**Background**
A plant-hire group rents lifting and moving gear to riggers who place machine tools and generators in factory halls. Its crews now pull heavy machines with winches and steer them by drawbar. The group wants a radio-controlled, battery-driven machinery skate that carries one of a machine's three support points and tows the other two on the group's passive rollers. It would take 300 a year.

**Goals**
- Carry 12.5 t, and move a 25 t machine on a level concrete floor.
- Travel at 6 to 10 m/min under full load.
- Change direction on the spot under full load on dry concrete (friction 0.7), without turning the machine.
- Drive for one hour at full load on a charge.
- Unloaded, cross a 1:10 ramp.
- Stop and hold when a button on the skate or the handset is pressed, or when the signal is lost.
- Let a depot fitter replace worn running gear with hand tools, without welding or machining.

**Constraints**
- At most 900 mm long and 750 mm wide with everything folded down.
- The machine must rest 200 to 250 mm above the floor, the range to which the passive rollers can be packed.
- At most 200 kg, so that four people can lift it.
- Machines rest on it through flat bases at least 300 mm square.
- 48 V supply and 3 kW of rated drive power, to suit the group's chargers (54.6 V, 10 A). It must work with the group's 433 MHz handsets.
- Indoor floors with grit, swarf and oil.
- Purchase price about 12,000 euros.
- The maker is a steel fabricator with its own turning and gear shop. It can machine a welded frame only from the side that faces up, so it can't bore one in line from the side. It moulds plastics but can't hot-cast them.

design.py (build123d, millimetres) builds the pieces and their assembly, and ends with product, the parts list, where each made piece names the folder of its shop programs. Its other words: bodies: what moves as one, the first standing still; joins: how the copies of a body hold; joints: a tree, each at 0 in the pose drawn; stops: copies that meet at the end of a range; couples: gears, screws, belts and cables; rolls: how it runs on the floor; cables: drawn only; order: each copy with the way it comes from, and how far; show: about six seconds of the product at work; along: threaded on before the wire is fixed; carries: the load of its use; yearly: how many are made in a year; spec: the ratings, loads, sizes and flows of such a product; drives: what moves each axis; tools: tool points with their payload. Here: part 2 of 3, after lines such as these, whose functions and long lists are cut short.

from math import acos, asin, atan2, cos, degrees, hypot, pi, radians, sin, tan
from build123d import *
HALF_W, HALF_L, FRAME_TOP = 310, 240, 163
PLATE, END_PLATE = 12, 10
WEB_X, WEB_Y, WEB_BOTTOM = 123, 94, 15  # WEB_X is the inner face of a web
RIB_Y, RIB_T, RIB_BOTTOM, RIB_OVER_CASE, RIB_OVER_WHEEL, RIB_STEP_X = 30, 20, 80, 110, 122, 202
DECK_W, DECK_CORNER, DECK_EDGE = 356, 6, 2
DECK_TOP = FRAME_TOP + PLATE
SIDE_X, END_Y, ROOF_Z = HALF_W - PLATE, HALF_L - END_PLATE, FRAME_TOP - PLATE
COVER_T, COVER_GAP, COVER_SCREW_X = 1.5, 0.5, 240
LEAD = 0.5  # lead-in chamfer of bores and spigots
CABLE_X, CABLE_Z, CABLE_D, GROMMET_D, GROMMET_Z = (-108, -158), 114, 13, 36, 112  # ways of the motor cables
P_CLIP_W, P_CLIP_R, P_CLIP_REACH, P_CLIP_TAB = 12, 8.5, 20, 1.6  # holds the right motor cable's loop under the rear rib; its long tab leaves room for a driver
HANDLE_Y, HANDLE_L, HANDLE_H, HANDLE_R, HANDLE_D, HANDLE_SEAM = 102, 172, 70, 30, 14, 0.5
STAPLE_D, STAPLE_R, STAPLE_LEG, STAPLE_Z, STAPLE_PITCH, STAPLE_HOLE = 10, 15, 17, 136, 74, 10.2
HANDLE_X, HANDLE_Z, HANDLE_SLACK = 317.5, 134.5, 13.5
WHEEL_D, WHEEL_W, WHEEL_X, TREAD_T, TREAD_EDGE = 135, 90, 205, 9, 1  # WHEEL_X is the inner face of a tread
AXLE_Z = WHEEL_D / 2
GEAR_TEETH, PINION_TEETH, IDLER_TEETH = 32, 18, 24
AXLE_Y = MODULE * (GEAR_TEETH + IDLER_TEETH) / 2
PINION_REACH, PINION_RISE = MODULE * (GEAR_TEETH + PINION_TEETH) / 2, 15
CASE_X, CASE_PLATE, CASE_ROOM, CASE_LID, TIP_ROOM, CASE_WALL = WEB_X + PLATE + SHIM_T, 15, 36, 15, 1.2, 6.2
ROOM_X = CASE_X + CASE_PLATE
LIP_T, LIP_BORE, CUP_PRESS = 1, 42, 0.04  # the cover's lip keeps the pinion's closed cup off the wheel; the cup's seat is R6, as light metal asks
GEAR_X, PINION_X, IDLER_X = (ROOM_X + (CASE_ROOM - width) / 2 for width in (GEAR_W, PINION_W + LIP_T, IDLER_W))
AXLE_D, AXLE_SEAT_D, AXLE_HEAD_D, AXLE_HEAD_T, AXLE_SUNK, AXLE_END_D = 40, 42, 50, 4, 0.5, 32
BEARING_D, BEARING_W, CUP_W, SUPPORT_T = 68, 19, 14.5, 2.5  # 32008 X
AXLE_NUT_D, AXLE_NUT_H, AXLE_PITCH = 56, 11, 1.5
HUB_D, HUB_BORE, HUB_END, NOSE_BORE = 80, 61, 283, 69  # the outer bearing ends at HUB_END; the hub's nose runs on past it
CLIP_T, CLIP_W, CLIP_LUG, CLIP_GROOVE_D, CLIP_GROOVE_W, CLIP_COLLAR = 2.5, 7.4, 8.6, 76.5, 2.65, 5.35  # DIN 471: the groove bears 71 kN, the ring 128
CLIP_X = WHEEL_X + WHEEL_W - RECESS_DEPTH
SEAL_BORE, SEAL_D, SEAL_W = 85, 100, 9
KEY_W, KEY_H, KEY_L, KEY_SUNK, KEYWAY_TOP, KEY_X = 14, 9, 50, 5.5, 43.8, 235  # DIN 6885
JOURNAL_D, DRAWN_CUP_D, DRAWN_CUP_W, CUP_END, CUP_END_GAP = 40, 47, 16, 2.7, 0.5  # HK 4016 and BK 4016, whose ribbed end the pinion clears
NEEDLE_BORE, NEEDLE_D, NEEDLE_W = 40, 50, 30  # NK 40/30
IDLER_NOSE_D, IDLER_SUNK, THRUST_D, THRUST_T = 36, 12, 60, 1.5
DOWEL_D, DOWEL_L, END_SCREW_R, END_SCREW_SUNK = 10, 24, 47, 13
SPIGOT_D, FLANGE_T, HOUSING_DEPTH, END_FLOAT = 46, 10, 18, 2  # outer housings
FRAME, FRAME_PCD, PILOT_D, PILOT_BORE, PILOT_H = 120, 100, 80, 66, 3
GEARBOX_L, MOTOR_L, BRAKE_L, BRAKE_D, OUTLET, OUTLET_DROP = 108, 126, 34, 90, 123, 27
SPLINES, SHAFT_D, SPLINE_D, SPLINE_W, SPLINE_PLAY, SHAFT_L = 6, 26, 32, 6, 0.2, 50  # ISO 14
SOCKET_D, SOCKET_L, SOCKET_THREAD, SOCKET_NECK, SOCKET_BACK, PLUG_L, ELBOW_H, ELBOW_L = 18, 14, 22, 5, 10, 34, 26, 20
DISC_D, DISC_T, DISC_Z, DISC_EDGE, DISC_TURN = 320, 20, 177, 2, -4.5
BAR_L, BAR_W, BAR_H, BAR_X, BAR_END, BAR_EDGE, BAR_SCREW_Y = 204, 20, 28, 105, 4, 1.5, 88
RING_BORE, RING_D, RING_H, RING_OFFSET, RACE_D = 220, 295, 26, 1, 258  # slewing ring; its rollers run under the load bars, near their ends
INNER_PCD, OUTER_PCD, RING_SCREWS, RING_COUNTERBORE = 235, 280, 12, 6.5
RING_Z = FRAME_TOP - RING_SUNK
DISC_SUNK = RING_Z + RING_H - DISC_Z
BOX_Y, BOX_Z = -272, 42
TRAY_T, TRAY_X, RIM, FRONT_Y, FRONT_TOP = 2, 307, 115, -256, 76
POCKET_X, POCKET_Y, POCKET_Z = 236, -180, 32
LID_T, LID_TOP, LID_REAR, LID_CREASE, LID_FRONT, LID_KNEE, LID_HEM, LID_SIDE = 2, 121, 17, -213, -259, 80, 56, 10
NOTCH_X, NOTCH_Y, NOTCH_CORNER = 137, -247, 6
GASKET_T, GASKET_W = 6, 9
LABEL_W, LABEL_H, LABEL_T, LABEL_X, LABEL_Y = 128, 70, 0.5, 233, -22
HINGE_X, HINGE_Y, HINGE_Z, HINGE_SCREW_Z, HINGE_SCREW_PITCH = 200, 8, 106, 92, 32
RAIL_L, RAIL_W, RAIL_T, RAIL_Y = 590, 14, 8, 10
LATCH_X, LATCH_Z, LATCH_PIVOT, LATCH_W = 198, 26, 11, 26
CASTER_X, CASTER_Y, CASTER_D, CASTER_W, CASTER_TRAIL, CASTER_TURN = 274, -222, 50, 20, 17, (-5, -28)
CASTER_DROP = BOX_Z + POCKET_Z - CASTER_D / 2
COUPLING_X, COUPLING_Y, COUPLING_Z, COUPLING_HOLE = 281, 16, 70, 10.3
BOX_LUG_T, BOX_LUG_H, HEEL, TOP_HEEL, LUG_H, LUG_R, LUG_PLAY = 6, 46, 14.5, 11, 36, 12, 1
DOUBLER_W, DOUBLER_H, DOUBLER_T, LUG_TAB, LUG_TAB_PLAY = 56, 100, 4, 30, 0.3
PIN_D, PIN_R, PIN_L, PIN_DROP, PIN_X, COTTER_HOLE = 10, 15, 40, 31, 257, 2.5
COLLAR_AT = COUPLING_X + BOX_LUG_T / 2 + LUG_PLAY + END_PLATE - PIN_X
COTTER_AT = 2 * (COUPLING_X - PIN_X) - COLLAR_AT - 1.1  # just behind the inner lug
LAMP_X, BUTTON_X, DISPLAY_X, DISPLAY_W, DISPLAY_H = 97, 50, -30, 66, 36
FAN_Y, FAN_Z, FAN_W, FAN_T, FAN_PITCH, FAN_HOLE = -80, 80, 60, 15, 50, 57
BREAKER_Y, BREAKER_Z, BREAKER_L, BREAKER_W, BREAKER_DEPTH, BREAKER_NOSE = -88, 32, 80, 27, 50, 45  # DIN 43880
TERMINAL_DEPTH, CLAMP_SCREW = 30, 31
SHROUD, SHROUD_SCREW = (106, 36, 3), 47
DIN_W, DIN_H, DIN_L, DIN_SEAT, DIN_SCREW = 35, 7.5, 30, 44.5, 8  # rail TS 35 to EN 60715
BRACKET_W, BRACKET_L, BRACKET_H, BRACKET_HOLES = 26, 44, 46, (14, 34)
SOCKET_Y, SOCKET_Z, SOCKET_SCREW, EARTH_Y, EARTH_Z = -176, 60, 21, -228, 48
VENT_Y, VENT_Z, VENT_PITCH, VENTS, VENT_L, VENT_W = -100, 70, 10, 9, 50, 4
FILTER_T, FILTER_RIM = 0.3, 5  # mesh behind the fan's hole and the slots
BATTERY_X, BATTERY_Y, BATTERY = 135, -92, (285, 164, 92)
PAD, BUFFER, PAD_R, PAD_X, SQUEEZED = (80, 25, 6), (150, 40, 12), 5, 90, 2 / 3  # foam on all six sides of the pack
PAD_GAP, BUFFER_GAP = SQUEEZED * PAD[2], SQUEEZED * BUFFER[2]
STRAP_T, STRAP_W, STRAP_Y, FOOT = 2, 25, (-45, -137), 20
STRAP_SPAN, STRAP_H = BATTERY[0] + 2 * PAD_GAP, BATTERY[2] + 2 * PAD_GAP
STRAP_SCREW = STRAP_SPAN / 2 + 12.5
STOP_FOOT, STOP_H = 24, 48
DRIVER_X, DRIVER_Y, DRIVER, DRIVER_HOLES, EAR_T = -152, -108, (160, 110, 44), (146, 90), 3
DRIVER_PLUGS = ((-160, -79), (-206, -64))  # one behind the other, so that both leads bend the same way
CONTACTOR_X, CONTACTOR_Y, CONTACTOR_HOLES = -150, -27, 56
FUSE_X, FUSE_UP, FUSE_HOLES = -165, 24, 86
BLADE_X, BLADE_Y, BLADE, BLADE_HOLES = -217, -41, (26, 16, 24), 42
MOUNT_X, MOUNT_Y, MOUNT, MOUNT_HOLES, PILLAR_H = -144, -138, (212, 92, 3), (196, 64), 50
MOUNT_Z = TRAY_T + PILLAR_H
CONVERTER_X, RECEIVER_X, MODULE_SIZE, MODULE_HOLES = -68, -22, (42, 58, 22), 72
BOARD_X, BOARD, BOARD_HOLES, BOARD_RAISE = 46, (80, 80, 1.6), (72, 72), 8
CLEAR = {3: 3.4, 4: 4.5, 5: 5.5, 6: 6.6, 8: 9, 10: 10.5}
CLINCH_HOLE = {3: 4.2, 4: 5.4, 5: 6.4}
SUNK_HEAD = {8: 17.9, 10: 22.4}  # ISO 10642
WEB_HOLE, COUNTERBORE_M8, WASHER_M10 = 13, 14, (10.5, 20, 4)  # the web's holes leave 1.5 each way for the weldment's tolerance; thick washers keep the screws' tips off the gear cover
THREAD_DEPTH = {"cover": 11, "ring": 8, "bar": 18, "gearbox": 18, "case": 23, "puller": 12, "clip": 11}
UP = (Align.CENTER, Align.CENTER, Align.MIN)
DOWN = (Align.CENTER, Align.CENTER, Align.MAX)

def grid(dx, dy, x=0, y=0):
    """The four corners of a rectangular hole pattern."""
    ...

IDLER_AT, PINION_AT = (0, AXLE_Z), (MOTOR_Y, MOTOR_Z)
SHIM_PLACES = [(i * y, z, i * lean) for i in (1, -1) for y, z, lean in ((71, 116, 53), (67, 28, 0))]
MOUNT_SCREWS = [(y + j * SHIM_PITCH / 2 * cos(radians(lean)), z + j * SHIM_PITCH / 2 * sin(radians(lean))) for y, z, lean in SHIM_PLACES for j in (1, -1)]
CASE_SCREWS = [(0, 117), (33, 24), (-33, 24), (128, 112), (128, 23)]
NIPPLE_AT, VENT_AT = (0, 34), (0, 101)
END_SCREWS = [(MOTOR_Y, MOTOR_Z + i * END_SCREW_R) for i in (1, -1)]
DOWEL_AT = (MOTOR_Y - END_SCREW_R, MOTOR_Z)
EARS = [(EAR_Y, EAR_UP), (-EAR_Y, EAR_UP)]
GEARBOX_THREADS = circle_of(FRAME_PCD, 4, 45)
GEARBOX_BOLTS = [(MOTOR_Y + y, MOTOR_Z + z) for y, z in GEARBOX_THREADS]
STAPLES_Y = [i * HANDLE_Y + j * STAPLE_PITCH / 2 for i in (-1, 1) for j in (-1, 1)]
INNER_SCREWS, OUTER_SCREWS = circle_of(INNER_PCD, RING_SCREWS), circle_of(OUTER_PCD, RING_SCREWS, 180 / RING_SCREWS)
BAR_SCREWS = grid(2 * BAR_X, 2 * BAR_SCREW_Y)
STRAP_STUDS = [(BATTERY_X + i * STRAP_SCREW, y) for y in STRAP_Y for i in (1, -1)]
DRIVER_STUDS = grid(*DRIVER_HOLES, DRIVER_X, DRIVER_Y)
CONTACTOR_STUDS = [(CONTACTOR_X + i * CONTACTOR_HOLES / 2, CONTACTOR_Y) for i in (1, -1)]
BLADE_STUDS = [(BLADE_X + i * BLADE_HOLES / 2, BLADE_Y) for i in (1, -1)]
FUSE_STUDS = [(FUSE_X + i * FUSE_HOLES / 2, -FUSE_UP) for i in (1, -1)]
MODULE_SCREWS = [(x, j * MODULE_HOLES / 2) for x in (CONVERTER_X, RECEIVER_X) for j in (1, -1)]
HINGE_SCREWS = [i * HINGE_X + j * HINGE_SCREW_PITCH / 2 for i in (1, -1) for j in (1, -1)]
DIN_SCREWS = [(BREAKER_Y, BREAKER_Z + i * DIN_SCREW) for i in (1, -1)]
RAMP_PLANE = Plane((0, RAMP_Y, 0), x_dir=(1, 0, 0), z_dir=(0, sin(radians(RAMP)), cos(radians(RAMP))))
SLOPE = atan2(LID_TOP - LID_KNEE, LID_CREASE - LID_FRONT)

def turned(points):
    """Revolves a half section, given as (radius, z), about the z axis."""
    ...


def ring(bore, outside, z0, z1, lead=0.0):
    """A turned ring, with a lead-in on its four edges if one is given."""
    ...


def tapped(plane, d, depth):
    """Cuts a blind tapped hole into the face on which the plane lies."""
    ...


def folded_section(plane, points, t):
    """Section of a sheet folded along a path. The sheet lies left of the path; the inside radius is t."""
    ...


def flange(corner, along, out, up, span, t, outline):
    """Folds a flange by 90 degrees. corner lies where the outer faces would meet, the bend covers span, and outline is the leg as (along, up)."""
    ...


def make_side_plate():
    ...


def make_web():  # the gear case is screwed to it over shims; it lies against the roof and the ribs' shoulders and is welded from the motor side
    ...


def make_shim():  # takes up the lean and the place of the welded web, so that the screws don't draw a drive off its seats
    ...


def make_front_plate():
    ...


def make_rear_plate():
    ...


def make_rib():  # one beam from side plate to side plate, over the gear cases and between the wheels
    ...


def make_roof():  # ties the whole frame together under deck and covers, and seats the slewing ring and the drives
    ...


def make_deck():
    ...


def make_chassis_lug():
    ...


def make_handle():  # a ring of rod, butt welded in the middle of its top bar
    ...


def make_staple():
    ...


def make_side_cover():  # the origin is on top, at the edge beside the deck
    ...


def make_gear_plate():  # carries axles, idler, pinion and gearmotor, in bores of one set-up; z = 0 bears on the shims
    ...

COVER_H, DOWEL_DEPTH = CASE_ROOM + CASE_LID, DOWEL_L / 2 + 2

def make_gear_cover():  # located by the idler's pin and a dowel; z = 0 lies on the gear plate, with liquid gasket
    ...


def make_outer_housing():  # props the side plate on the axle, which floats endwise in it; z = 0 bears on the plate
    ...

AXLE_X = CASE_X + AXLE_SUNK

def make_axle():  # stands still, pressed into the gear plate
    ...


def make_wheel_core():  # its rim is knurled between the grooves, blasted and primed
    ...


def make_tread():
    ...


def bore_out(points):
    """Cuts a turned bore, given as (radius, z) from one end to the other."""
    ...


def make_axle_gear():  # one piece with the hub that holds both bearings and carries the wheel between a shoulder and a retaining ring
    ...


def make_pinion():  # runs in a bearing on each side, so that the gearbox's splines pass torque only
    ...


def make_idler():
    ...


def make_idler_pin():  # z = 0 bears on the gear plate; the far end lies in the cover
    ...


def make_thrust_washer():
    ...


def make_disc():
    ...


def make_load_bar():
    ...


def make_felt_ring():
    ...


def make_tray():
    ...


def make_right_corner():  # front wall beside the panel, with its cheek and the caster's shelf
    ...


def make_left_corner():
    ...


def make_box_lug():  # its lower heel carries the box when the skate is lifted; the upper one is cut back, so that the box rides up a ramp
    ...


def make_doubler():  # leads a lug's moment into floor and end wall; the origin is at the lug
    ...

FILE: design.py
def make_coupling_pin():
    with BuildPart() as pin:
        with BuildLine() as path:
            FilletPolyline((0, 0), (PIN_L + PIN_R, 0), (PIN_L + PIN_R, -PIN_R - PIN_DROP), radius=PIN_R)
        with BuildSketch(Plane.YZ):
            Circle(PIN_D / 2)
        sweep(path=path.line)
        chamfer([e for f in pin.faces().filter_by(GeomType.PLANE) for e in f.edges()], 1)
        with Locations((COTTER_AT, 0, 0)):
            Cylinder(COTTER_HOLE / 2, 2 * PIN_D, rotation=(90, 0, 0), mode=Mode.SUBTRACT)
    return pin.part


def make_lid():
    t, flat = LID_T, HALF_W - 2 * LID_T
    slope_length = hypot(LID_CREASE - LID_FRONT, LID_TOP - LID_KNEE)
    down, normal = Vector(0, -cos(SLOPE), -sin(SLOPE)), Vector(0, -sin(SLOPE), cos(SLOPE))
    mitre = LID_SIDE * tan(SLOPE / 2) + 0.2
    with BuildPart() as lid:
        path = [(LID_REAR, LID_TOP), (LID_CREASE, LID_TOP), (LID_FRONT, LID_KNEE), (LID_FRONT, LID_HEM)]
        extrude(folded_section(Plane.YZ, path, t), flat, both=True)
        for i in (1, -1):
            flange((i * HALF_W, LID_CREASE, LID_TOP), (0, 1, 0), (i, 0, 0), (0, 0, -1), (2, LID_REAR - LID_CREASE), t,
                   [(2, 2 * t), (LID_REAR - LID_CREASE, 2 * t), (LID_REAR - LID_CREASE, LID_SIDE), (mitre, LID_SIDE)])
            flange((i * HALF_W, LID_CREASE, LID_TOP), down, (i, 0, 0), -normal, (2, slope_length - 2.5), t,
                   [(2, 2 * t), (slope_length - 2.5, 2 * t), (slope_length - 5, LID_SIDE), (mitre, LID_SIDE)])
        with BuildSketch(Plane((0, LID_CREASE, LID_TOP), x_dir=(1, 0, 0), z_dir=normal)):
            with Locations((0, (NOTCH_Y - LID_CREASE) / cos(SLOPE))):
                RectangleRounded(2 * NOTCH_X, slope_length, NOTCH_CORNER, align=(Align.CENTER, Align.MAX))
        extrude(amount=-LID_KNEE / 2, mode=Mode.SUBTRACT)
    return lid.part


def make_hinge_rail():  # spreads the hinges' torque along the lid
    with BuildPart() as rail:
        Box(RAIL_L, RAIL_W, RAIL_T, align=UP)
    return rail.part


GASKET_X, GASKET_REAR, GASKET_FRONT = TRAY_X + 0.5, 2, LID_CREASE + 4
GASKET_HALF = [(GASKET_X - GASKET_W, GASKET_REAR - GASKET_W), (GASKET_X - GASKET_W, GASKET_FRONT), (GASKET_X, GASKET_FRONT), (GASKET_X, GASKET_REAR)]
GASKET_OUTLINE = GASKET_HALF + [(-x, y) for x, y in GASKET_HALF[::-1]]


def make_gasket():
    with BuildPart() as gasket:
        with BuildSketch():
            Polygon(*GASKET_OUTLINE, align=None)
        extrude(amount=GASKET_T)
    return gasket.part


def make_information_plate():  # its print includes the rule "Set every machine base on both load bars"
    with BuildPart() as label:
        with BuildSketch():
            RectangleRounded(LABEL_W, LABEL_H, 2)
        extrude(amount=LABEL_T)
    return label.part


def make_battery_strap():  # lined with foam
    x = STRAP_SPAN / 2
    with BuildPart() as strap:
        path = [(-x - FOOT, 0), (-x, 0), (-x, STRAP_H), (x, STRAP_H), (x, 0), (x + FOOT, 0)]
        extrude(folded_section(Plane.XZ, path, STRAP_T), STRAP_W / 2, both=True)
        with Locations((STRAP_SCREW, 0), (-STRAP_SCREW, 0)):
            Hole(CLEAR[6] / 2)
    return strap.part


def make_battery_stop():  # an angle welded to the floor in front of the pack
    with BuildPart() as stop:
        extrude(folded_section(Plane.YZ, [(0, STOP_H), (0, 0), (STOP_FOOT, 0)], STRAP_T), BUFFER[0] / 2, both=True)
    return stop.part


def foam(size):
    with BuildPart() as pad:
        with BuildSketch():
            RectangleRounded(*size[:2], PAD_R)
        extrude(amount=size[2])
    return pad.part


def make_battery_pad():
    return foam(PAD)


def make_battery_buffer():
    return foam(BUFFER)


def make_breaker_bracket():  # holds the rail behind the breaker and leaves its terminals free
    with BuildPart() as bracket:
        extrude(folded_section(Plane.XZ, [(-BRACKET_L, 0), (0, 0), (0, BRACKET_H)], STRAP_T), BRACKET_W / 2, both=True)
        with Locations(*[(-x, 0) for x in BRACKET_HOLES]):
            Hole(CLINCH_HOLE[4] / 2)
        with Locations(Plane.YZ), Locations(*[(0, z - TRAY_T) for y, z in DIN_SCREWS]):
            Hole(CLINCH_HOLE[4] / 2)
    return bracket.part


def make_breaker_shroud():  # taken off, it bares the breaker's clamp screws
    with BuildPart() as shroud:
        with BuildSketch():
            RectangleRounded(*SHROUD[:2], 3)
            Rectangle(BREAKER_NOSE + 0.6, BREAKER_W + 0.6, mode=Mode.SUBTRACT)
            with Locations((SHROUD_SCREW, 0), (-SHROUD_SCREW, 0)):
                Circle(CLEAR[4] / 2, mode=Mode.SUBTRACT)
        extrude(amount=SHROUD[2])
    return shroud.part


def make_mounting_plate():
    with BuildPart() as plate:
        with BuildSketch():
            RectangleRounded(*MOUNT[:2], 4)
            for places, d in ((grid(*MOUNT_HOLES), CLEAR[5]), (MODULE_SCREWS, CLINCH_HOLE[4]), (grid(*BOARD_HOLES, BOARD_X), CLINCH_HOLE[3])):
                with Locations(*places):
                    Circle(d / 2, mode=Mode.SUBTRACT)
        extrude(amount=MOUNT[2])
    return plate.part


def make_control_board():
    with BuildPart() as board:
        with BuildSketch():
            Rectangle(*BOARD[:2])
            with Locations(*grid(*BOARD_HOLES)):
                Circle(3.2 / 2, mode=Mode.SUBTRACT)
        extrude(amount=BOARD[2])
    return board.part


# ---------------------------------------------------------------- bought: fasteners
def hexagon(across, z0, z1, mode=Mode.ADD):
    with BuildSketch(Plane.XY.offset(z0)) as section:
        RegularPolygon(across / 2, 6, major_radius=False)
    extrude(section.sketch, z1 - z0, mode=mode)


def shank(d, length):
    """Half section of a screw's shank, from the axis at its tip."""
    return [(0, -length), (d / 2 - 0.5, -length), (d / 2, 0.5 - length)]


def make_hex_bolt(d, length):  # ISO 4017
    with BuildPart() as bolt:
        turned([*shank(d, length), (d / 2, 0), (0, 0)])
        hexagon(13, 0, 5.3)
    return bolt.part


def make_cap_screw(d, length):  # ISO 4762
    head, key = {6: (10, 5), 8: (13, 6), 10: (16, 8)}[d]
    with BuildPart() as screw:
        turned([*shank(d, length), (d / 2, 0), (head / 2, 0), (head / 2, 0.9 * d), (head / 2 - 0.1 * d, d), (0, d)])
        hexagon(key, 0.45 * d, d, Mode.SUBTRACT)
    return screw.part


def make_button_screw(d, length):  # ISO 7380
    with BuildPart() as screw:
        turned([*shank(d, length), (d / 2, 0), (0.95 * d, 0), (0.95 * d, 0.08 * d), (0.86 * d, 0.22 * d), (0.65 * d, 0.42 * d), (0.38 * d, 0.55 * d), (0, 0.55 * d)])
        hexagon({3: 2, 4: 2.5, 5: 3}[d], 0.22 * d, 0.55 * d, Mode.SUBTRACT)
    return screw.part


def make_sunk_screw(d, length):  # ISO 10642
    with BuildPart() as screw:
        turned([*shank(d, length), (d / 2, (d - SUNK_HEAD[d]) / 2), (SUNK_HEAD[d] / 2, 0), (0, 0)])
        hexagon({8: 5, 10: 6}[d], -0.44 * d, 0, Mode.SUBTRACT)
    return screw.part


def make_nut(d, across, height):
    with BuildPart() as nut:
        hexagon(across, 0, height)
        Hole(d / 2)
    return nut.part


def make_nylon_nut(d):  # ISO 7040
    across, body, height = {4: (7, 3.2, 5), 5: (8, 4.7, 6.2), 10: (16, 8.4, 11.4)}[d]
    with BuildPart() as nut:
        hexagon(across, 0, body)
        turned([(0, body), (0.47 * across, body), (0.4 * across, height), (0, height)])
        Hole(d / 2)
    return nut.part


def make_dowel(d, length):  # ISO 2338
    with BuildPart() as dowel:
        Cylinder(d / 2, length, align=UP)
        chamfer(dowel.edges().filter_by(GeomType.CIRCLE), 1)
    return dowel.part


def make_axle_nut():  # four slots for a lock-nut socket, and a nylon ring that keeps the bearings' setting
    with BuildPart() as nut:
        turned([(AXLE_D / 2, 0), (25, 0), (AXLE_NUT_D / 2, 1.5), (AXLE_NUT_D / 2, 8), (24, 8), (23, AXLE_NUT_H), (AXLE_D / 2, AXLE_NUT_H)])
        with PolarLocations(AXLE_NUT_D / 2, 4):
            Box(5, 6, AXLE_NUT_H, align=UP, mode=Mode.SUBTRACT)
    return nut.part


def make_retaining_ring():  # DIN 471 A; drawn of even width
    r = CLIP_GROOVE_D / 2
    with BuildPart() as clip:
        with BuildSketch():
            Circle(r + CLIP_W)
            with Locations((-r - CLIP_LUG / 2, 0)):
                RectangleRounded(CLIP_LUG, 26, 2)
                with GridLocations(0, 16, 1, 2):
                    Circle(1.5, mode=Mode.SUBTRACT)
                Rectangle(2 * CLIP_LUG, 8, mode=Mode.SUBTRACT)
            Circle(r, mode=Mode.SUBTRACT)
        extrude(amount=CLIP_T)
    return clip.part


def make_vent():  # lets air and spare grease out at 0.3 bar
    with BuildPart() as vent:
        turned([*shank(6, 5.5), (3, 0), (3.5, 0), (3.5, 7), (2.5, 8), (0, 8)])
        hexagon(8, 0, 4)
    return vent.part


def make_grease_nipple():  # DIN 71412 A
    with BuildPart() as nipple:
        turned([*shank(6, 5.5), (3, 0), (2.2, 0), (2.2, 5.5), (3.25, 7), (3.25, 8.5), (1.5, 10), (0, 10)])
        hexagon(7, 0, 3)
    return nipple.part


def make_clinch_nut(d):
    outside = {4: 7.9, 5: 8.7}[d]
    with BuildPart() as nut:
        turned([(d / 2, -0.9), (CLINCH_HOLE[d] / 2, -0.9), (CLINCH_HOLE[d] / 2, 0), (outside / 2, 0), (outside / 2, 2), (d / 2, 2)])
    return nut.part


def make_stud(d, length):
    with BuildPart() as stud:
        turned([(0, 0), (d / 2, 0), (d / 2, length - 0.6), (d / 2 - 0.6, length), (0, length)])
    return stud.part


def make_sleeve(bore, outside, length):
    with BuildPart() as sleeve:
        ring(bore, outside, 0, length)
    return sleeve.part


def make_key(width, height, length):  # DIN 6885 A
    with BuildPart() as key:
        with BuildSketch(Plane.YZ):
            SlotOverall(length, width, rotation=90)
        extrude(amount=height)
    return key.part


def make_cotter():  # its finger ring hangs below the lugs, where it is reached from the side
    grip, ring_x, ring_y, ring_r, kink = PIN_D / 2 + 1, 38, 2, 11, 3
    neck = degrees(acos((ring_y + kink) / (ring_r + kink)))
    start = ring_x - (ring_r + kink) * sin(radians(neck))
    with BuildPart() as cotter:
        with BuildLine() as path:
            Line((-12, 0), (start, 0))
            CenterArc((start, -kink), kink, 90, -neck)
            loop = CenterArc((ring_x, ring_y), ring_r, 270 - neck, 180 + neck)
            Line(loop @ 1, (0, grip))
            CenterArc((0, 0), grip, 90, 55)
        with BuildSketch(Plane.YZ.offset(-12)):
            Circle(1)
        sweep(path=path.line)
    return cotter.part


def make_grip():
    with BuildPart() as grip:
        turned([(0, -1.5), (5.5, -1.5), (6.5, -0.5), (6.5, 22), (PIN_D / 2 - 0.2, 22), (PIN_D / 2 - 0.2, 0), (0, 0)])
    return grip.part


def make_grommet():  # a plug passes through it
    r = GROMMET_D / 2
    with BuildPart() as grommet:
        turned([(r - 2, -END_PLATE), (r + 0.3, -END_PLATE), (r + 0.3, 0), (r + 2, 0), (r + 2, 2), (r - 2, 2)])
    return grommet.part


def make_cable_clip():  # with its rubber lining; the origin is at the screw, on the face that bears
    with BuildPart() as clip:
        with BuildSketch(Plane.YZ):
            with Locations((P_CLIP_REACH, 0)):
                Rectangle(P_CLIP_REACH + P_CLIP_W / 2, P_CLIP_TAB, align=(Align.MAX, Align.MIN))
            with Locations((P_CLIP_REACH, P_CLIP_R)):
                Circle(P_CLIP_R)
                Circle(CABLE_D / 2, mode=Mode.SUBTRACT)
        extrude(amount=P_CLIP_W / 2, both=True)
        Hole(CLEAR[5] / 2)
    return clip.part


# ---------------------------------------------------------------- bought: bearings and gearmotors
def make_bearing_cone():  # with its rollers; z = 0 is its wide face
    with BuildPart() as cone:
        turned([(AXLE_D / 2, 0), (26.5, 0), (26.5, 1), (31.45, 1), (31.45, BEARING_W - CUP_W), (28.45, BEARING_W - 1), (24.5, BEARING_W - 1), (24.5, BEARING_W), (AXLE_D / 2, BEARING_W)])
    return cone.part


def make_bearing_cup():
    with BuildPart() as cup:
        turned([(31.5, BEARING_W - CUP_W), (BEARING_D / 2, BEARING_W - CUP_W), (BEARING_D / 2, BEARING_W), (28.5, BEARING_W), (28.5, BEARING_W - 1)])
    return cup.part


def make_closed_cup():  # needle bearing with a closed end
    with BuildPart() as cup:
        turned([(JOURNAL_D / 2, 0), (DRAWN_CUP_D / 2, 0), (DRAWN_CUP_D / 2, DRAWN_CUP_W), (0, DRAWN_CUP_W), (0, DRAWN_CUP_W - CUP_END), (JOURNAL_D / 2, DRAWN_CUP_W - CUP_END)])
    return cup.part


def make_shaft_seal():  # z = 0 faces the grease
    lip, r = SEAL_BORE / 2, SEAL_D / 2
    with BuildPart() as seal:
        turned([(lip + 1, 1), (lip + 2.5, 1), (lip + 2.5, SEAL_W - 2), (r - 2, SEAL_W - 2), (r - 2, 0), (r, 0), (r, SEAL_W), (lip + 1, SEAL_W), (lip + 1, 4), (lip - 0.3, 2.5)])
    return seal.part


def slewing_ring(wall, way, screws, z0):
    """One ring with its half of the raceway; the crossed rollers are drawn with the inner ring"""
    race, middle, z1 = RACE_D / 2 + way * 0.02, RING_H / 2, z0 + RING_H - RING_OFFSET
    turned([(wall, z0), (race + way, z0), (race + way, middle - 5), (race, middle - 5), (race + 5, middle), (race, middle + 5), (race + way, middle + 5), (race + way, z1), (wall, z1)])
    with Locations(*[Plane((x, y, z1 if way > 0 else z0), z_dir=(0, 0, way)) for x, y in screws]):
        CounterBoreHole(CLEAR[6] / 2, 5.5, RING_COUNTERBORE)


def make_outer_ring():
    with BuildPart() as outer:
        slewing_ring(RING_D / 2, 1, OUTER_SCREWS, 0)
    return outer.part


def make_inner_ring():
    with BuildPart() as inner:
        slewing_ring(RING_BORE / 2, -1, INNER_SCREWS, RING_OFFSET)
    return inner.part


def motor_section(z):
    """The square frame of the gearmotor."""
    with BuildSketch(Plane.XY.offset(z)) as section:
        RectangleRounded(FRAME, FRAME, 8)
    return section.sketch


def motor_socket():
    """A keyed socket for a motor cable."""
    Cylinder(SOCKET_D / 2, SOCKET_L, align=UP)
    with Locations((SOCKET_D / 2, 0)):
        Box(2, 3, SOCKET_L, align=UP)


def plug_body(length):
    """The keyed sleeve that goes on such a socket."""
    r = SOCKET_D / 2
    turned([(r, 0), (r + 3, 0), (r + 3, length - 3), (r, length), (0, length), (0, SOCKET_L), (r, SOCKET_L)])
    with Locations((r, 0)):
        Box(2.2, 3.2, SOCKET_L, align=UP, mode=Mode.SUBTRACT)


def make_gearbox():
    with BuildPart() as case:
        extrude(motor_section(0), -GEARBOX_L)
        for x, y in GEARBOX_THREADS:
            tapped(Plane((x, y, 0)), 10, THREAD_DEPTH["gearbox"])
        ring(PILOT_BORE, PILOT_D, 0, PILOT_H)
        bore_out([(19.03, 0), (19.03, -29.9), (50, -29.9), (50, -86.1), (9.55, -86.1), (9.55, -GEARBOX_L)])
    return case.part


OUTLET_AT = Location(Plane((FRAME / 2, -OUTLET_DROP, -OUTLET), x_dir=(0, 1, 0), z_dir=(1, 0, 0)))


def make_gearbox_shaft():  # with the last planet carrier
    r = SHAFT_D / 2
    with BuildPart() as shaft:
        turned([(0, -74), (10, -74), (10, -86), (48, -86), (48, -30), (19, -30), (19, 0), (r, 0), (r, SHAFT_L - LEAD), (r - LEAD, SHAFT_L), (0, SHAFT_L)])
        with BuildSketch():
            with PolarLocations(0, SPLINES):
                Rectangle(SPLINE_D / 2 - 0.2, SPLINE_W - SPLINE_PLAY, align=(Align.MIN, Align.CENTER))
        extrude(amount=SHAFT_L - LEAD)
    return shaft.part


def make_motor():  # finned case with stator, Hall sensors and socket
    front, back = -GEARBOX_L, -GEARBOX_L - MOTOR_L
    with BuildPart() as motor:
        extrude(motor_section(front), -MOTOR_L)
        with BuildSketch(Plane.XY.offset(front - 30)):
            with PolarLocations(FRAME / 2, 4), GridLocations(0, 10, 1, 8):
                Rectangle(8, 5)
        extrude(amount=44 - MOTOR_L, mode=Mode.SUBTRACT)
        with Locations(OUTLET_AT):
            motor_socket()
        bore_out([(9.53, front), (9.53, front - 19.9), (31.5, front - 19.9), (31.5, back + 19.9), (9.53, back + 19.9), (9.53, back)])
    return motor.part


def make_rotor():
    front, back = -GEARBOX_L - 20, -GEARBOX_L - MOTOR_L + 20
    with BuildPart() as rotor:
        turned([(0, back - 44), (9.5, back - 44), (9.5, back), (31, back), (31, front), (9.5, front), (9.5, -75), (0, -75)])
    return rotor.part


def make_brake():
    front, r = -GEARBOX_L - MOTOR_L, BRAKE_D / 2
    with BuildPart() as brake:
        turned([(0, front - BRAKE_L), (r - 3, front - BRAKE_L), (r, front - BRAKE_L + 3), (r, front), (10, front), (10, front - 25), (0, front - 25)])
    return brake.part


# ---------------------------------------------------------------- bought: casters, hinges and latches
def make_caster_stem():  # z = 0 bears under the shelf
    with BuildPart() as stem:
        turned([(0, -17), (8, -17), (8, -14.1), (5, -14.1), (5, -9), (17, -9), (17, -3), (14, 0), (5, 0), (5, 14.5), (4.5, 15), (0, 15)])
    return stem.part


def make_caster_fork():
    half = CASTER_W / 2 + 0.5
    with BuildPart() as fork:
        ring(10.1, 38, -14, -9.05)
        for y in (half, -half - 2):
            with BuildSketch(Plane.XZ.offset(y)):
                Polygon((-14, -13), (-9, -30), (CASTER_TRAIL - 6, -CASTER_DROP - 5), (CASTER_TRAIL + 7.8, -CASTER_DROP + 1), (14, -13), align=None)
                with Locations((CASTER_TRAIL, -CASTER_DROP)):
                    Circle(8)
            extrude(amount=2)
        with Locations(Plane.XZ), Locations((CASTER_TRAIL, -CASTER_DROP)):
            Cylinder(3, 2 * half + 2)
            with Locations((0, 0, half + 3.5), (0, 0, -half - 3.5)):
                Cylinder(5.5, 3)
    return fork.part


def make_caster_wheel():
    r, w = CASTER_D / 2, CASTER_W / 2
    half = [(3.05, w + 0.4), (8, w + 0.4), (9, w - 3), (r - 8, w - 3), (r - 7, w), (r - 2, w), (r, w - 2)]
    with BuildPart() as wheel:
        turned([*[(a, -z) for a, z in half], *half[::-1]])
    return wheel.part


HINGE_HEEL, HINGE_BACK = (6, 3), 2  # the corner of the moving leaf that meets the back of the fixed one
LID_OPEN = round(degrees(acos(HINGE_BACK / hypot(*HINGE_HEEL)) + atan2(HINGE_HEEL[1], HINGE_HEEL[0])), 1)


def make_hinge_body():
    with BuildPart() as body:
        with Locations((0, -HINGE_Y, -5)):
            Box(50, HINGE_Y + HINGE_BACK, 18, align=(Align.CENTER, Align.MIN, Align.MAX))
        for x in (12.1, -25):
            with BuildSketch(Plane.YZ.offset(x)):
                Circle(4.5)
                with Locations((-1, -3)):
                    Rectangle(6, 6)
            extrude(amount=12.9)
        Cylinder(2, 30, rotation=(0, 90, 0))
        with Locations(Plane.XZ), Locations(*[(i * HINGE_SCREW_PITCH / 2, HINGE_SCREW_Z - HINGE_Z) for i in (1, -1)]):
            Hole(CLEAR[5] / 2)
            Cylinder(5, HINGE_BACK, align=DOWN, mode=Mode.SUBTRACT)
    return body.part


def make_hinge_leaf():
    with BuildPart() as leaf:
        with BuildSketch(Plane.YZ):
            Circle(4.5)
            with Locations(HINGE_HEEL):
                Rectangle(11, LID_TOP - LID_T - RAIL_T - HINGE_Z - HINGE_HEEL[1], align=(Align.MAX, Align.MIN))
            Circle(2.02, mode=Mode.SUBTRACT)
        extrude(amount=12, both=True)
    return leaf.part


LATCH_HEEL = (6, -8)  # the corner of the lever that meets the base
LATCH_OPEN = round(degrees(atan2(-LATCH_HEEL[1], LATCH_HEEL[0]) - acos((LATCH_PIVOT - 2) / hypot(*LATCH_HEEL))), 1)


def make_latch_base():  # the origin is the pivot
    with BuildPart() as base:
        with Locations((0, LATCH_PIVOT, 9)):
            Box(LATCH_W, 2, 30, align=(Align.CENTER, Align.MAX, Align.CENTER))
        for x in (LATCH_W / 2 - 3.1, 1.6 - LATCH_W / 2):
            with BuildSketch(Plane.YZ.offset(x)):
                Polygon((0, -2.8), (LATCH_PIVOT - 1, -2.8), (LATCH_PIVOT - 1, 20), (0, 2.8), align=None)
                Circle(2.8)
            extrude(amount=1.5)
        Cylinder(1.5, LATCH_W + 2, rotation=(0, 90, 0))
    return base.part


def make_latch_lever():
    with BuildPart() as lever:
        with BuildSketch(Plane.YZ):
            Polygon((-3.5, 33), (-5, 33), (-5, -10), (-5.5, -17), (-9, -20), (-8, -21), (-4, -17.7), (-3.5, -10), align=None)
        extrude(amount=LATCH_W / 2, both=True)
        with Locations((0, -4, 5)):
            Box(LATCH_W - 7, 4, 3, mode=Mode.SUBTRACT)
        for x in (LATCH_W / 2 - 1.5, -LATCH_W / 2):
            with BuildSketch(Plane.YZ.offset(x)):
                Polygon((-4, -8), LATCH_HEEL, (6.5, 28), (6.5, 50.5), (2.5, 50.5), (1, 36), (-4, 33), align=None)
                Circle(1.53, mode=Mode.SUBTRACT)
            extrude(amount=1.5)
        with Locations((0, 4.5, 48.5)):
            Cylinder(1.5, LATCH_W - 1, rotation=(0, 90, 0))
    return lever.part


def make_latch_strike():  # its ramp draws the lid down onto the gasket
    face = LATCH_PIVOT + LID_FRONT - FRONT_Y
    with BuildPart() as strike:
        with BuildSketch(Plane.YZ):
            Polygon((face, 33), (face, 52), (face - 1.5, 52), (face - 1.5, 47), (4, 47), (-5, 44.2), (-5, 42.7), (face - 1.5, 40), (face - 1.5, 33), align=None)
        extrude(amount=8, both=True)
    return strike.part


# ---------------------------------------------------------------- bought: electrics; panel parts have z = 0 on the wall's outer face
def make_lamp():
    with BuildPart() as lamp:
        turned([(0, -14), (5, -14), (5, 0), (12, 0), (12, 10), (11, 11), (8, 11), (8, 9), (0, 9)])
    return lamp.part


def make_lamp_lens():
    with BuildPart() as lens:
        with BuildSketch(Plane.XZ):
            with BuildLine():
                Polyline((0, 14), (0, 9), (8, 9), (8, 11))
                ThreePointArc((8, 11), (4.3, 13.2), (0, 14))
            make_face()
        revolve(axis=Axis.Z)
    return lens.part


def make_power_button():
    with BuildPart() as button:
        turned([(0, -28), (8, -28), (8, -14), (9.5, -14), (9.5, 0), (11, 0), (11, 1), (9.5, 2.5), (7.5, 2.5), (7.5, 1.5), (7, 1.5), (7, 4), (0, 4.5)])
    return button.part


def make_display():
    with BuildPart() as display:
        with BuildSketch():
            RectangleRounded(DISPLAY_W + 4, DISPLAY_H + 4, 3)
        extrude(amount=3)
        with Locations((-2, 0, 3)):
            Box(42, 22, 1.5, align=DOWN, mode=Mode.SUBTRACT)
        with Locations((26, 0, 3)):
            Cylinder(2.5, 1, align=UP)
        Box(DISPLAY_W, DISPLAY_H, 18, align=DOWN)
        with BuildSketch(Plane.XZ):  # spring catches
            Polygon((-DISPLAY_W / 2 - 0.8, -TRAY_T), (-DISPLAY_W / 2, -8), (DISPLAY_W / 2, -8), (DISPLAY_W / 2 + 0.8, -TRAY_T), align=None)
        extrude(amount=5, both=True)
    return display.part


def make_display_glass():
    with BuildPart() as glass:
        with Locations((-2, 0, 1.5)):
            Box(42, 22, 1.2, align=UP)
    return glass.part


def make_fan():
    with BuildPart() as fan:
        with BuildSketch():
            RectangleRounded(FAN_W, FAN_W, 4)
            Circle(FAN_HOLE / 2, mode=Mode.SUBTRACT)
            Circle(13)
            with PolarLocations(20.5, 7):
                Rectangle(20, 5, rotation=20)
            with Locations(*grid(FAN_PITCH, FAN_PITCH)):
                Circle(CLEAR[4] / 2, mode=Mode.SUBTRACT)
        extrude(amount=FAN_T)
    return fan.part


def make_fan_guard():
    with BuildPart() as guard:
        with BuildSketch():
            for r in (27, 20, 13, 6):
                Circle(r + 0.8)
                Circle(r - 0.8, mode=Mode.SUBTRACT)
            with PolarLocations(20, 4, start_angle=45):
                Rectangle(28, 1.6)
            with Locations(*grid(FAN_PITCH, FAN_PITCH)):
                Circle(4)
                Circle(CLEAR[4] / 2, mode=Mode.SUBTRACT)
        extrude(amount=1.6)
    return guard.part


def make_fan_filter():  # clamped between wall and fan
    with BuildPart() as mesh:
        with BuildSketch():
            RectangleRounded(FAN_W, FAN_W, 4)
            with Locations(*grid(FAN_PITCH, FAN_PITCH)):
                Circle(CLEAR[4] / 2, mode=Mode.SUBTRACT)
        extrude(amount=FILTER_T)
    return mesh.part


def make_slot_filter():  # glued to the wall round the slots
    with BuildPart() as mesh:
        with BuildSketch():
            Rectangle((VENTS - 1) * VENT_PITCH + VENT_W + 2 * FILTER_RIM, VENT_L + 2 * FILTER_RIM)
        extrude(amount=FILTER_T)
    return mesh.part


def make_breaker():  # the leads go into its ends, and its clamp screws lie in the shoulders
    seat = -TRAY_T - DIN_SEAT
    with BuildPart() as breaker:
        with Locations((0, 0, -TRAY_T)):
            Box(BREAKER_L, BREAKER_W, BREAKER_DEPTH, align=DOWN)
            Box(BREAKER_NOSE, BREAKER_W, 22, align=UP)
        with Locations(*[(i * BREAKER_L / 2, 0, -TRAY_T - TERMINAL_DEPTH) for i in (1, -1)]):
            Box(16, 12, 12, mode=Mode.SUBTRACT)
        with Locations((CLAMP_SCREW, 0, -TRAY_T), (-CLAMP_SCREW, 0, -TRAY_T)):
            Cylinder(4, 6, align=DOWN, mode=Mode.SUBTRACT)
        with BuildSketch(Plane.XZ):  # the catches for the rail
            half = [(DIN_W / 2 + 0.1, seat), (DIN_W / 2 + 0.1, seat - 1), (DIN_W / 2 - 0.6, seat - 1), (DIN_W / 2 + 1, -TRAY_T - BREAKER_DEPTH)]
            Polygon(*half, *[(-x, z) for x, z in half[::-1]], align=None)
        extrude(amount=BREAKER_W, both=True, mode=Mode.SUBTRACT)
    return breaker.part

def make_din_rail():
    half = [(13.5, 0), (13.5, DIN_H - 1), (DIN_W / 2, DIN_H - 1), (DIN_W / 2, DIN_H), (12.5, DIN_H), (12.5, 1)]
    with BuildPart() as rail:
        with BuildSketch(Plane.XZ):
            Polygon(*half, *[(-x, z) for x, z in half[::-1]], align=None)
        extrude(amount=DIN_L / 2, both=True)
        with Locations((0, DIN_SCREW), (0, -DIN_SCREW)):
            Hole(CLEAR[4] / 2)
    return rail.part


def make_breaker_toggle():
    with BuildPart() as toggle:
        with BuildSketch(Plane.XZ):
            Polygon((-6, 20), (6, 20), (9, 27), (5, 28), align=None)
        extrude(amount=7, both=True)
    return toggle.part


def make_charging_socket():  # with its square spring flap
    with BuildPart() as socket:
        with BuildSketch():
            RectangleRounded(34, 30, 2)
        extrude(amount=9)
        with BuildSketch():
            SlotCenterToCenter(2 * SOCKET_SCREW, 10)
            with GridLocations(2 * SOCKET_SCREW, 0, 2, 1):
                Circle(CLEAR[4] / 2, mode=Mode.SUBTRACT)
        extrude(amount=EAR_T)
        turned([(0, -20), (10, -20), (10, 0), (12, 0), (12, 12), (0, 12)])
        with BuildSketch(Plane.XY.offset(11)):
            RectangleRounded(30, 26, 3)
        extrude(amount=7)
        with Locations((0, 12, 11.5)):
            Cylinder(3, 18, rotation=(0, 90, 0))
    return socket.part


def make_stop_button():
    with BuildPart() as button:
        turned([(0, -36), (10, -36), (10, -14), (11, -14), (11, 0), (14, 0), (14, 5), (8, 7), (8, 13), (15, 13), (15, 18), (10, 22), (0, 23)])
    return button.part


def make_antenna():
    with BuildPart() as antenna:
        turned([(0, -9), (3, -9), (3, 0), (5.5, 0), (5.5, 14), (0, 14)])
        with BuildSketch(Plane.XZ):
            with Locations((0, 8)):
                Circle(4)
        extrude(amount=-52)
    return antenna.part


def make_bulkhead_socket():  # goes in from inside the box, with its lead and plug on it; the nut is outside
    neck, collar = SOCKET_THREAD / 2, SOCKET_THREAD / 2 + 2.5
    with BuildPart() as socket:
        turned([(0, -SOCKET_BACK), (10, -SOCKET_BACK), (10, -TRAY_T - 2), (collar, -TRAY_T - 2), (collar, -TRAY_T), (neck, -TRAY_T), (neck, SOCKET_NECK), (0, SOCKET_NECK)])
        with Locations((0, 0, SOCKET_NECK)):
            motor_socket()
    return socket.part


def make_earth_tag():
    with BuildPart() as tag:
        with BuildSketch():
            Circle(4.5)
            Rectangle(5, 14, align=(Align.CENTER, Align.MIN))
            Circle(CLEAR[4] / 2, mode=Mode.SUBTRACT)
        extrude(amount=1)
        with Locations((0, 11, 0)):
            Box(5, 6, 5, align=UP)
    return tag.part


def make_battery():
    with BuildPart() as battery:
        Box(*BATTERY, align=UP)
        fillet(battery.edges(), 4)
    return battery.part


def eared(size, length, holes, hole):
    """A case on a foot plate that stands out along x."""
    with BuildSketch() as foot:
        RectangleRounded(length, size[1], 3)
        with Locations(*holes):
            Circle(hole / 2, mode=Mode.SUBTRACT)
    extrude(foot.sketch, EAR_T)
    Box(*size, align=UP)


def make_driver():
    with BuildPart() as driver:
        eared((DRIVER[0] - 30, *DRIVER[1:]), DRIVER[0], grid(*DRIVER_HOLES), CLEAR[5])
        with Locations(*[Pos(x - DRIVER_X, y - DRIVER_Y, DRIVER[2]) * Rot(0, 0, -90) for x, y in DRIVER_PLUGS]):
            motor_socket()
    return driver.part


def make_motor_plug():
    with BuildPart() as plug:
        plug_body(ELBOW_H + 11)
        with BuildSketch(Plane.XZ):
            with Locations((0, ELBOW_H)):
                Circle(8.5)
        extrude(amount=-ELBOW_L)
    return plug.part


def make_straight_plug():
    with BuildPart() as plug:
        plug_body(PLUG_L)
    return plug.part


def make_blade_fuse():
    with BuildPart() as holder:
        eared(BLADE, BLADE_HOLES + 12, [(i * BLADE_HOLES / 2, 0) for i in (1, -1)], CLEAR[5])
    return holder.part


def make_contactor():
    with BuildPart() as contactor:
        eared((40, 34, 46), CONTACTOR_HOLES + 14, [(i * CONTACTOR_HOLES / 2, 0) for i in (1, -1)], CLEAR[5])
        with Locations((11, 0, 46), (-11, 0, 46)):
            Cylinder(5, 10, align=UP)
    return contactor.part


def make_fuse_holder():
    with BuildPart() as holder:
        eared((70, 22, 14), FUSE_HOLES + 14, [(i * FUSE_HOLES / 2, 0) for i in (1, -1)], CLEAR[5])
        with Locations((25, 0, 14), (-25, 0, 14)):
            Cylinder(5, 12, align=UP)
        with Locations((0, 0, 14)):
            Box(30, 16, 8, align=UP)
    return holder.part


def make_module():  # converter and receiver share one size of case
    with BuildPart() as module:
        eared((MODULE_SIZE[1], MODULE_SIZE[0], MODULE_SIZE[2]), MODULE_HOLES + 10, [(i * MODULE_HOLES / 2, 0) for i in (1, -1)], CLEAR[4])
    return module.part


# ---------------------------------------------------------------- places
def facing(way, x, y, z):
    """A place whose z axis points along +x, -x, +y, -y or -z; on the walls its y axis points up."""
    planes = {"+x": ((0, 1, 0), (1, 0, 0)), "-x": ((0, -1, 0), (-1, 0, 0)), "+y": ((-1, 0, 0), (0, 1, 0)), "-y": ((1, 0, 0), (0, -1, 0)), "-z": ((1, 0, 0), (0, 0, -1))}
    return Location(Plane((x, y, z), *planes[way]))


SIDES = [Location(), Rot(0, 0, 180)]  # right, left: the right motor lies at the front, the left one at the rear
WHEELS = [(side, y) for side in SIDES for y in (-AXLE_Y, AXLE_Y)]


def on_axles(x, way="+x"):
    """The same place on each of the four axles."""
    return [side * facing(way, x, y, AXLE_Z) for side, y in WHEELS]


def on_cases(x, places, way="+x"):
    """The same places, given as (y, z), on both gear cases."""
    return [side * facing(way, x, y, z) for side in SIDES for y, z in places]


OUTER_HOUSINGS = on_axles(HALF_W)
TAPERS = on_axles(ROOM_X + SUPPORT_T) + on_axles(HUB_END, "-x")
MOTORS, IDLERS = on_cases(CASE_X, [PINION_AT]), on_cases(ROOM_X, [IDLER_AT])
PINION_PHASE = (540 / GEAR_TEETH - PINION_RISE) * GEAR_TEETH / PINION_TEETH - PINION_RISE  # a tooth stands in a gap of the axle gear
PINIONS = [motor * Rot(0, 0, PINION_PHASE) for motor in MOTORS]
HANDLE_LEAN = degrees(asin((HALF_W + FLANGE_T + HANDLE_D / 2 - HANDLE_X) / HANDLE_H))  # it hangs against the housing
CABLE_CLIP = facing("-z", 0, RIB_Y, RIB_BOTTOM)
TABLE = Pos(0, 0, DISC_Z) * Rot(0, 0, DISC_TURN)
INNER_RING = TABLE * Pos(0, 0, RING_Z - DISC_Z)
BOX = Pos(0, BOX_Y, BOX_Z)
RAMP_AT = BOX * Location(RAMP_PLANE)
MOUNT_AT = BOX * Pos(MOUNT_X, MOUNT_Y, MOUNT_Z)
BOARD_AT = MOUNT_AT * Pos(BOARD_X, 0, MOUNT[2] + BOARD_RAISE)
CASTERS = [BOX * Pos(i * CASTER_X, CASTER_Y, POCKET_Z) * Rot(0, 0, turn) for i, turn in zip((1, -1), CASTER_TURN)]
CASTER_WHEELS = [caster * facing("-y", CASTER_TRAIL, 0, -CASTER_DROP) for caster in CASTERS]
HINGES = [BOX * Pos(i * HINGE_X, HINGE_Y, HINGE_Z) for i in (1, -1)]
LATCHES = [BOX * Pos(i * LATCH_X, FRONT_Y - LATCH_PIVOT, LATCH_Z) for i in (1, -1)]
PINS = [BOX * facing(way, i * PIN_X, COUPLING_Y, COUPLING_Z) for i, way in ((1, "-y"), (-1, "+y"))]
INNER = TRAY_X - TRAY_T
BREAKER_AT = BOX * facing("-x", -TRAY_X, BREAKER_Y, BREAKER_Z)
SOCKETS = [BOX * facing("+y", x, 0, CABLE_Z - BOX_Z) for x in CABLE_X]
BATTERY_FRONT = BATTERY_Y - BATTERY[1] / 2
PADS = [BOX * Pos(BATTERY_X + i * PAD_X, y, z) for z in (TRAY_T, TRAY_T + STRAP_H - PAD[2]) for y in STRAP_Y for i in (1, -1)]
PADS += [BOX * facing(way, BATTERY_X + i * STRAP_SPAN / 2, y, TRAY_T + STRAP_H / 2) * Rot(0, 0, 90) for y in STRAP_Y for i, way in ((1, "-x"), (-1, "+x"))]
BUFFERS = [BOX * facing(way, BATTERY_X, y, STOP_H - BUFFER[1] / 2) for way, y in (("+y", BATTERY_FRONT - BUFFER_GAP), ("-y", -TRAY_T))]
NUTS_M5 = [BOX * Pos(x, y, TRAY_T + t) for places, t in ((STRAP_STUDS, STRAP_T), (DRIVER_STUDS + CONTACTOR_STUDS + BLADE_STUDS, EAR_T)) for x, y in places]
NUTS_M5 += [RAMP_AT * Pos(x, y, TRAY_T + EAR_T) for x, y in FUSE_STUDS]

if __name__ == "__main__":
    side_plate, web, rib, lug, handle, staple, cover = make_side_plate(), make_web(), make_rib(), make_chassis_lug(), make_handle(), make_staple(), make_side_cover()
    gear_plate, gear_cover, outer_housing, axle, core, tread = make_gear_plate(), make_gear_cover(), make_outer_housing(), make_axle(), make_wheel_core(), make_tread()
    gear, pinion, idler, idler_pin, thrust_washer = make_axle_gear(), make_pinion(), make_idler(), make_idler_pin(), make_thrust_washer()
    cone, cup, closed_cup, seal, axle_nut, nipple = make_bearing_cone(), make_bearing_cup(), make_closed_cup(), make_shaft_seal(), make_axle_nut(), make_grease_nipple()
    support, needles, open_cup = make_sleeve(AXLE_D, AXLE_HEAD_D, SUPPORT_T), make_sleeve(NEEDLE_BORE, NEEDLE_D, NEEDLE_W), make_sleeve(JOURNAL_D, DRAWN_CUP_D, DRAWN_CUP_W)
    gearbox, shaft, motor, rotor, brake = make_gearbox(), make_gearbox_shaft(), make_motor(), make_rotor(), make_brake()
    shim, washer, clip, vent = make_shim(), make_sleeve(*WASHER_M10), make_retaining_ring(), make_vent()
    key, dowel, standoff = make_key(KEY_W, KEY_H, KEY_L), make_dowel(DOWEL_D, DOWEL_L), make_sleeve(3, CLINCH_HOLE[3], MOUNT[2] + BOARD_RAISE)
    bar, box_lug, doubler, pin, label = make_load_bar(), make_box_lug(), make_doubler(), make_coupling_pin(), make_information_plate()
    strap, pad, buffer, stem, fork, caster_wheel = make_battery_strap(), make_battery_pad(), make_battery_buffer(), make_caster_stem(), make_caster_fork(), make_caster_wheel()
    hinge, leaf, latch, lever, strike = make_hinge_body(), make_hinge_leaf(), make_latch_base(), make_latch_lever(), make_latch_strike()
    lamp, lens, grommet, cotter, grip = make_lamp(), make_lamp_lens(), make_grommet(), make_cotter(), make_grip()
    socket, plug, straight_plug, bolt = make_bulkhead_socket(), make_motor_plug(), make_straight_plug(), make_hex_bolt(8, 20)
    ring_screw, end_screw, mount_screw = (make_cap_screw(*size) for size in ((6, 25), (8, 50), (10, 30)))
    bar_screw, case_screw, motor_screw = (make_sunk_screw(*size) for size in ((8, 25), (8, 35), (10, 30)))
    m3x6, m4x8, m4x10, m4x25, m5x10, m5x12 = (make_button_screw(*size) for size in ((3, 6), (4, 8), (4, 10), (4, 25), (5, 10), (5, 12)))
    nut4, nut5, nut10 = (make_nylon_nut(size) for size in (4, 5, 10))
    lamp_nut, lock_nut, pillar = (make_nut(*size) for size in ((10, 14, 4), (SOCKET_THREAD, 27, 4), (5, 8, PILLAR_H)))
    clinch4, clinch5, stud, collar = make_clinch_nut(4), make_clinch_nut(5), make_stud(5, 12), make_sleeve(PIN_D + 0.1, 20, 2)
    assembly = Compound(children=[
        *[side * facing("+x", SIDE_X, 0, 0) * side_plate for side in SIDES],  # Side plate
        *[side * facing("+x", WEB_X, 0, 0) * web for side in SIDES],  # Web
        facing("-y", 0, -END_Y, 0) * make_front_plate(),  # Front plate-1
        facing("+y", 0, END_Y, 0) * make_rear_plate(),  # Rear plate-1
        *[facing("-y", 0, j * RIB_Y, 0) * rib for j in (-1, 1)],  # Rib
        Pos(0, 0, ROOF_Z) * make_roof(),  # Roof-1
        Pos(0, 0, FRAME_TOP) * make_deck(),  # Deck-1
        *[facing("+x", i * COUPLING_X + j * ((BOX_LUG_T + END_PLATE) / 2 + LUG_PLAY), -HALF_L, BOX_Z + COUPLING_Z) * lug for i in (1, -1) for j in (1, -1)],  # Chassis lug
        *[side * facing("+x", HANDLE_X, j * HANDLE_Y, HANDLE_Z) * Rot(-HANDLE_LEAN, 0, 0) * handle for side in SIDES for j in (-1, 1)],  # Handle
        *[side * facing("-y", SIDE_X + STAPLE_LEG, y, STAPLE_Z) * staple for side in SIDES for y in STAPLES_Y],  # Staple
        *[side * Pos(DECK_W / 2 + COVER_GAP, 0, FRAME_TOP + COVER_T) * cover for side in SIDES],  # Side cover
        *[side * Pos(COVER_SCREW_X, j * (END_Y + END_PLATE / 2), FRAME_TOP + COVER_T) * m5x10 for side in SIDES for j in (1, -1)],  # Cover screw
        *[facing("-y", x, -HALF_L, GROMMET_Z) * grommet for x in CABLE_X],  # Grommet
        CABLE_CLIP * make_cable_clip(),  # Cable clip-1
        CABLE_CLIP * Pos(0, 0, P_CLIP_TAB) * m5x10,  # Clip screw-1
        *[side * facing("+x", CASE_X, 0, 0) * gear_plate for side in SIDES],  # Gear plate
        *[side * facing("+x", ROOM_X, 0, 0) * gear_cover for side in SIDES],  # Gear cover
        *[place * dowel for place in on_cases(ROOM_X - DOWEL_L / 2, [DOWEL_AT])],  # Dowel
        *[place * case_screw for place in on_cases(CASE_X, CASE_SCREWS, "-x")],  # Case screw
        *[place * end_screw for place in on_cases(ROOM_X + COVER_H - END_SCREW_SUNK, END_SCREWS)],  # End screw
        *[side * facing("+x", WEB_X + PLATE, y, z) * Rot(0, 0, lean) * shim for side in SIDES for y, z, lean in SHIM_PLACES],  # Shim
        *[place * washer for place in on_cases(WEB_X, MOUNT_SCREWS, "-x")],  # Mounting washer
        *[place * mount_screw for place in on_cases(WEB_X - WASHER_M10[2], MOUNT_SCREWS, "-x")],  # Mounting screw
        *[place * nipple for place in on_cases(ROOM_X + COVER_H, [NIPPLE_AT])],  # Grease nipple
        *[place * vent for place in on_cases(ROOM_X + COVER_H, [VENT_AT])],  # Relief valve
        *[place * seal for place in on_axles(ROOM_X + CASE_ROOM)],  # Shaft seal
        *[place * axle for place in on_axles(AXLE_X)],  # Axle
        *[place * support for place in on_axles(ROOM_X)],  # Support ring
        *[place * cone for place in TAPERS],  # Bearing cone
        *[place * cup for place in TAPERS],  # Bearing cup
        *[place * axle_nut for place in on_axles(HUB_END)],  # Axle nut
        *[place * gear for place in on_axles(GEAR_X)],  # Axle gear
        *[place * Pos(HUB_D / 2 - KEY_SUNK, 0, 0) * key for place in on_axles(KEY_X)],  # Axle key
        *[place * core for place in on_axles(WHEEL_X)],  # Wheel core
        *[place * tread for place in on_axles(WHEEL_X)],  # Tread
        *[place * clip for place in on_axles(CLIP_X)],  # Retaining ring
        *[place * outer_housing for place in OUTER_HOUSINGS],  # Outer housing
        *[place * Pos(x, y, FLANGE_T) * bolt for place in OUTER_HOUSINGS for x, y in EARS],  # Housing bolt
        *[place * idler_pin for place in IDLERS],  # Idler pin
        *[place * Pos(0, 0, IDLER_X - ROOM_X) * Rot(0, 0, 180 / IDLER_TEETH) * idler for place in IDLERS],  # Idler
        *[place * Pos(0, 0, (CASE_ROOM - NEEDLE_W) / 2) * needles for place in IDLERS],  # Needle bearing
        *[place * Pos(0, 0, z) * thrust_washer for place in IDLERS for z in (0, CASE_ROOM - THRUST_T)],  # Thrust washer
        *[place * gearbox for place in MOTORS],  # Gearbox
        *[place * motor for place in MOTORS],  # Motor
        *[place * rotor for place in MOTORS],  # Rotor
        *[place * brake for place in MOTORS],  # Brake
        *[place * shaft for place in PINIONS],  # Gearbox shaft
        *[place * Pos(0, 0, PINION_X - CASE_X) * pinion for place in PINIONS],  # Pinion
        *[place * open_cup for place in MOTORS],  # Inner pinion bearing
        *[place * closed_cup for place in on_cases(ROOM_X + COVER_H - LIP_T - DRAWN_CUP_W, [PINION_AT])],  # Outer pinion bearing
        *[place * motor_screw for place in on_cases(ROOM_X, GEARBOX_BOLTS)],  # Gearbox screw
        Pos(0, 0, RING_Z) * make_outer_ring(),  # Outer ring-1
        INNER_RING * make_inner_ring(),  # Inner ring-1
        *[Pos(x, y, RING_Z + RING_H - RING_OFFSET - RING_COUNTERBORE) * ring_screw for x, y in OUTER_SCREWS],  # Ring screw
        *[INNER_RING * facing("-z", x, y, RING_OFFSET + RING_COUNTERBORE) * ring_screw for x, y in INNER_SCREWS],  # Ring screw
        Pos(0, 0, DECK_TOP) * make_felt_ring(),  # Felt ring-1
        TABLE * make_disc(),  # Disc-1
        *[TABLE * Pos(i * BAR_X, 0, DISC_T) * bar for i in (1, -1)],  # Load bar
        *[TABLE * facing("-z", x, y, DISC_SUNK) * bar_screw for x, y in BAR_SCREWS],  # Bar screw
        *[place * pin for place in PINS],  # Coupling pin
        *[place * facing("-x", COTTER_AT, 0, 0) * cotter for place in PINS],  # Cotter
        *[place * facing("+x", COLLAR_AT, 0, 0) * collar for place in PINS],  # Pin collar
        *[place * facing("+y", PIN_L + PIN_R, -PIN_R - PIN_DROP, 0) * grip for place in PINS],  # Grip
        BOX * make_tray(),  # Tray-1
        BOX * make_right_corner(),  # Right corner-1
        BOX * make_left_corner(),  # Left corner-1
        *[BOX * facing("+x", i * COUPLING_X, 0, COUPLING_Z) * box_lug for i in (1, -1)],  # Box lug
        *[BOX * facing(way, i * COUPLING_X, -TRAY_T - DOUBLER_T / 2, COUPLING_Z) * doubler for i, way in ((1, "-y"), (-1, "+y"))],  # Doubler
        BOX * make_lid(),  # Lid-1
        BOX * Pos(0, RAIL_Y, LID_TOP - LID_T - RAIL_T) * make_hinge_rail(),  # Hinge rail-1
        BOX * Pos(0, 0, LID_TOP - LID_T - GASKET_T) * make_gasket(),  # Gasket-1
        *[BOX * Pos(i * LABEL_X, LABEL_Y, LID_TOP) * label for i in (1, -1)],  # Information plate
        *[place * hinge for place in HINGES],  # Hinge body
        *[place * leaf for place in HINGES],  # Hinge leaf
        *[BOX * facing("+y", x, HINGE_Y, HINGE_SCREW_Z) * m5x12 for x in HINGE_SCREWS],  # Hinge screw
        *[BOX * facing("-y", x, -TRAY_T, HINGE_SCREW_Z) * clinch5 for x in HINGE_SCREWS],  # Hinge nut
        *[place * latch for place in LATCHES],  # Latch base
        *[place * lever for place in LATCHES],  # Latch lever
        *[place * strike for place in LATCHES],  # Latch strike
        *[place * stem for place in CASTERS],  # Caster stem
        *[place * fork for place in CASTERS],  # Caster fork
        *[place * caster_wheel for place in CASTER_WHEELS],  # Caster wheel
        *[place * Pos(0, 0, TRAY_T) * nut10 for place in CASTERS],  # Caster nut
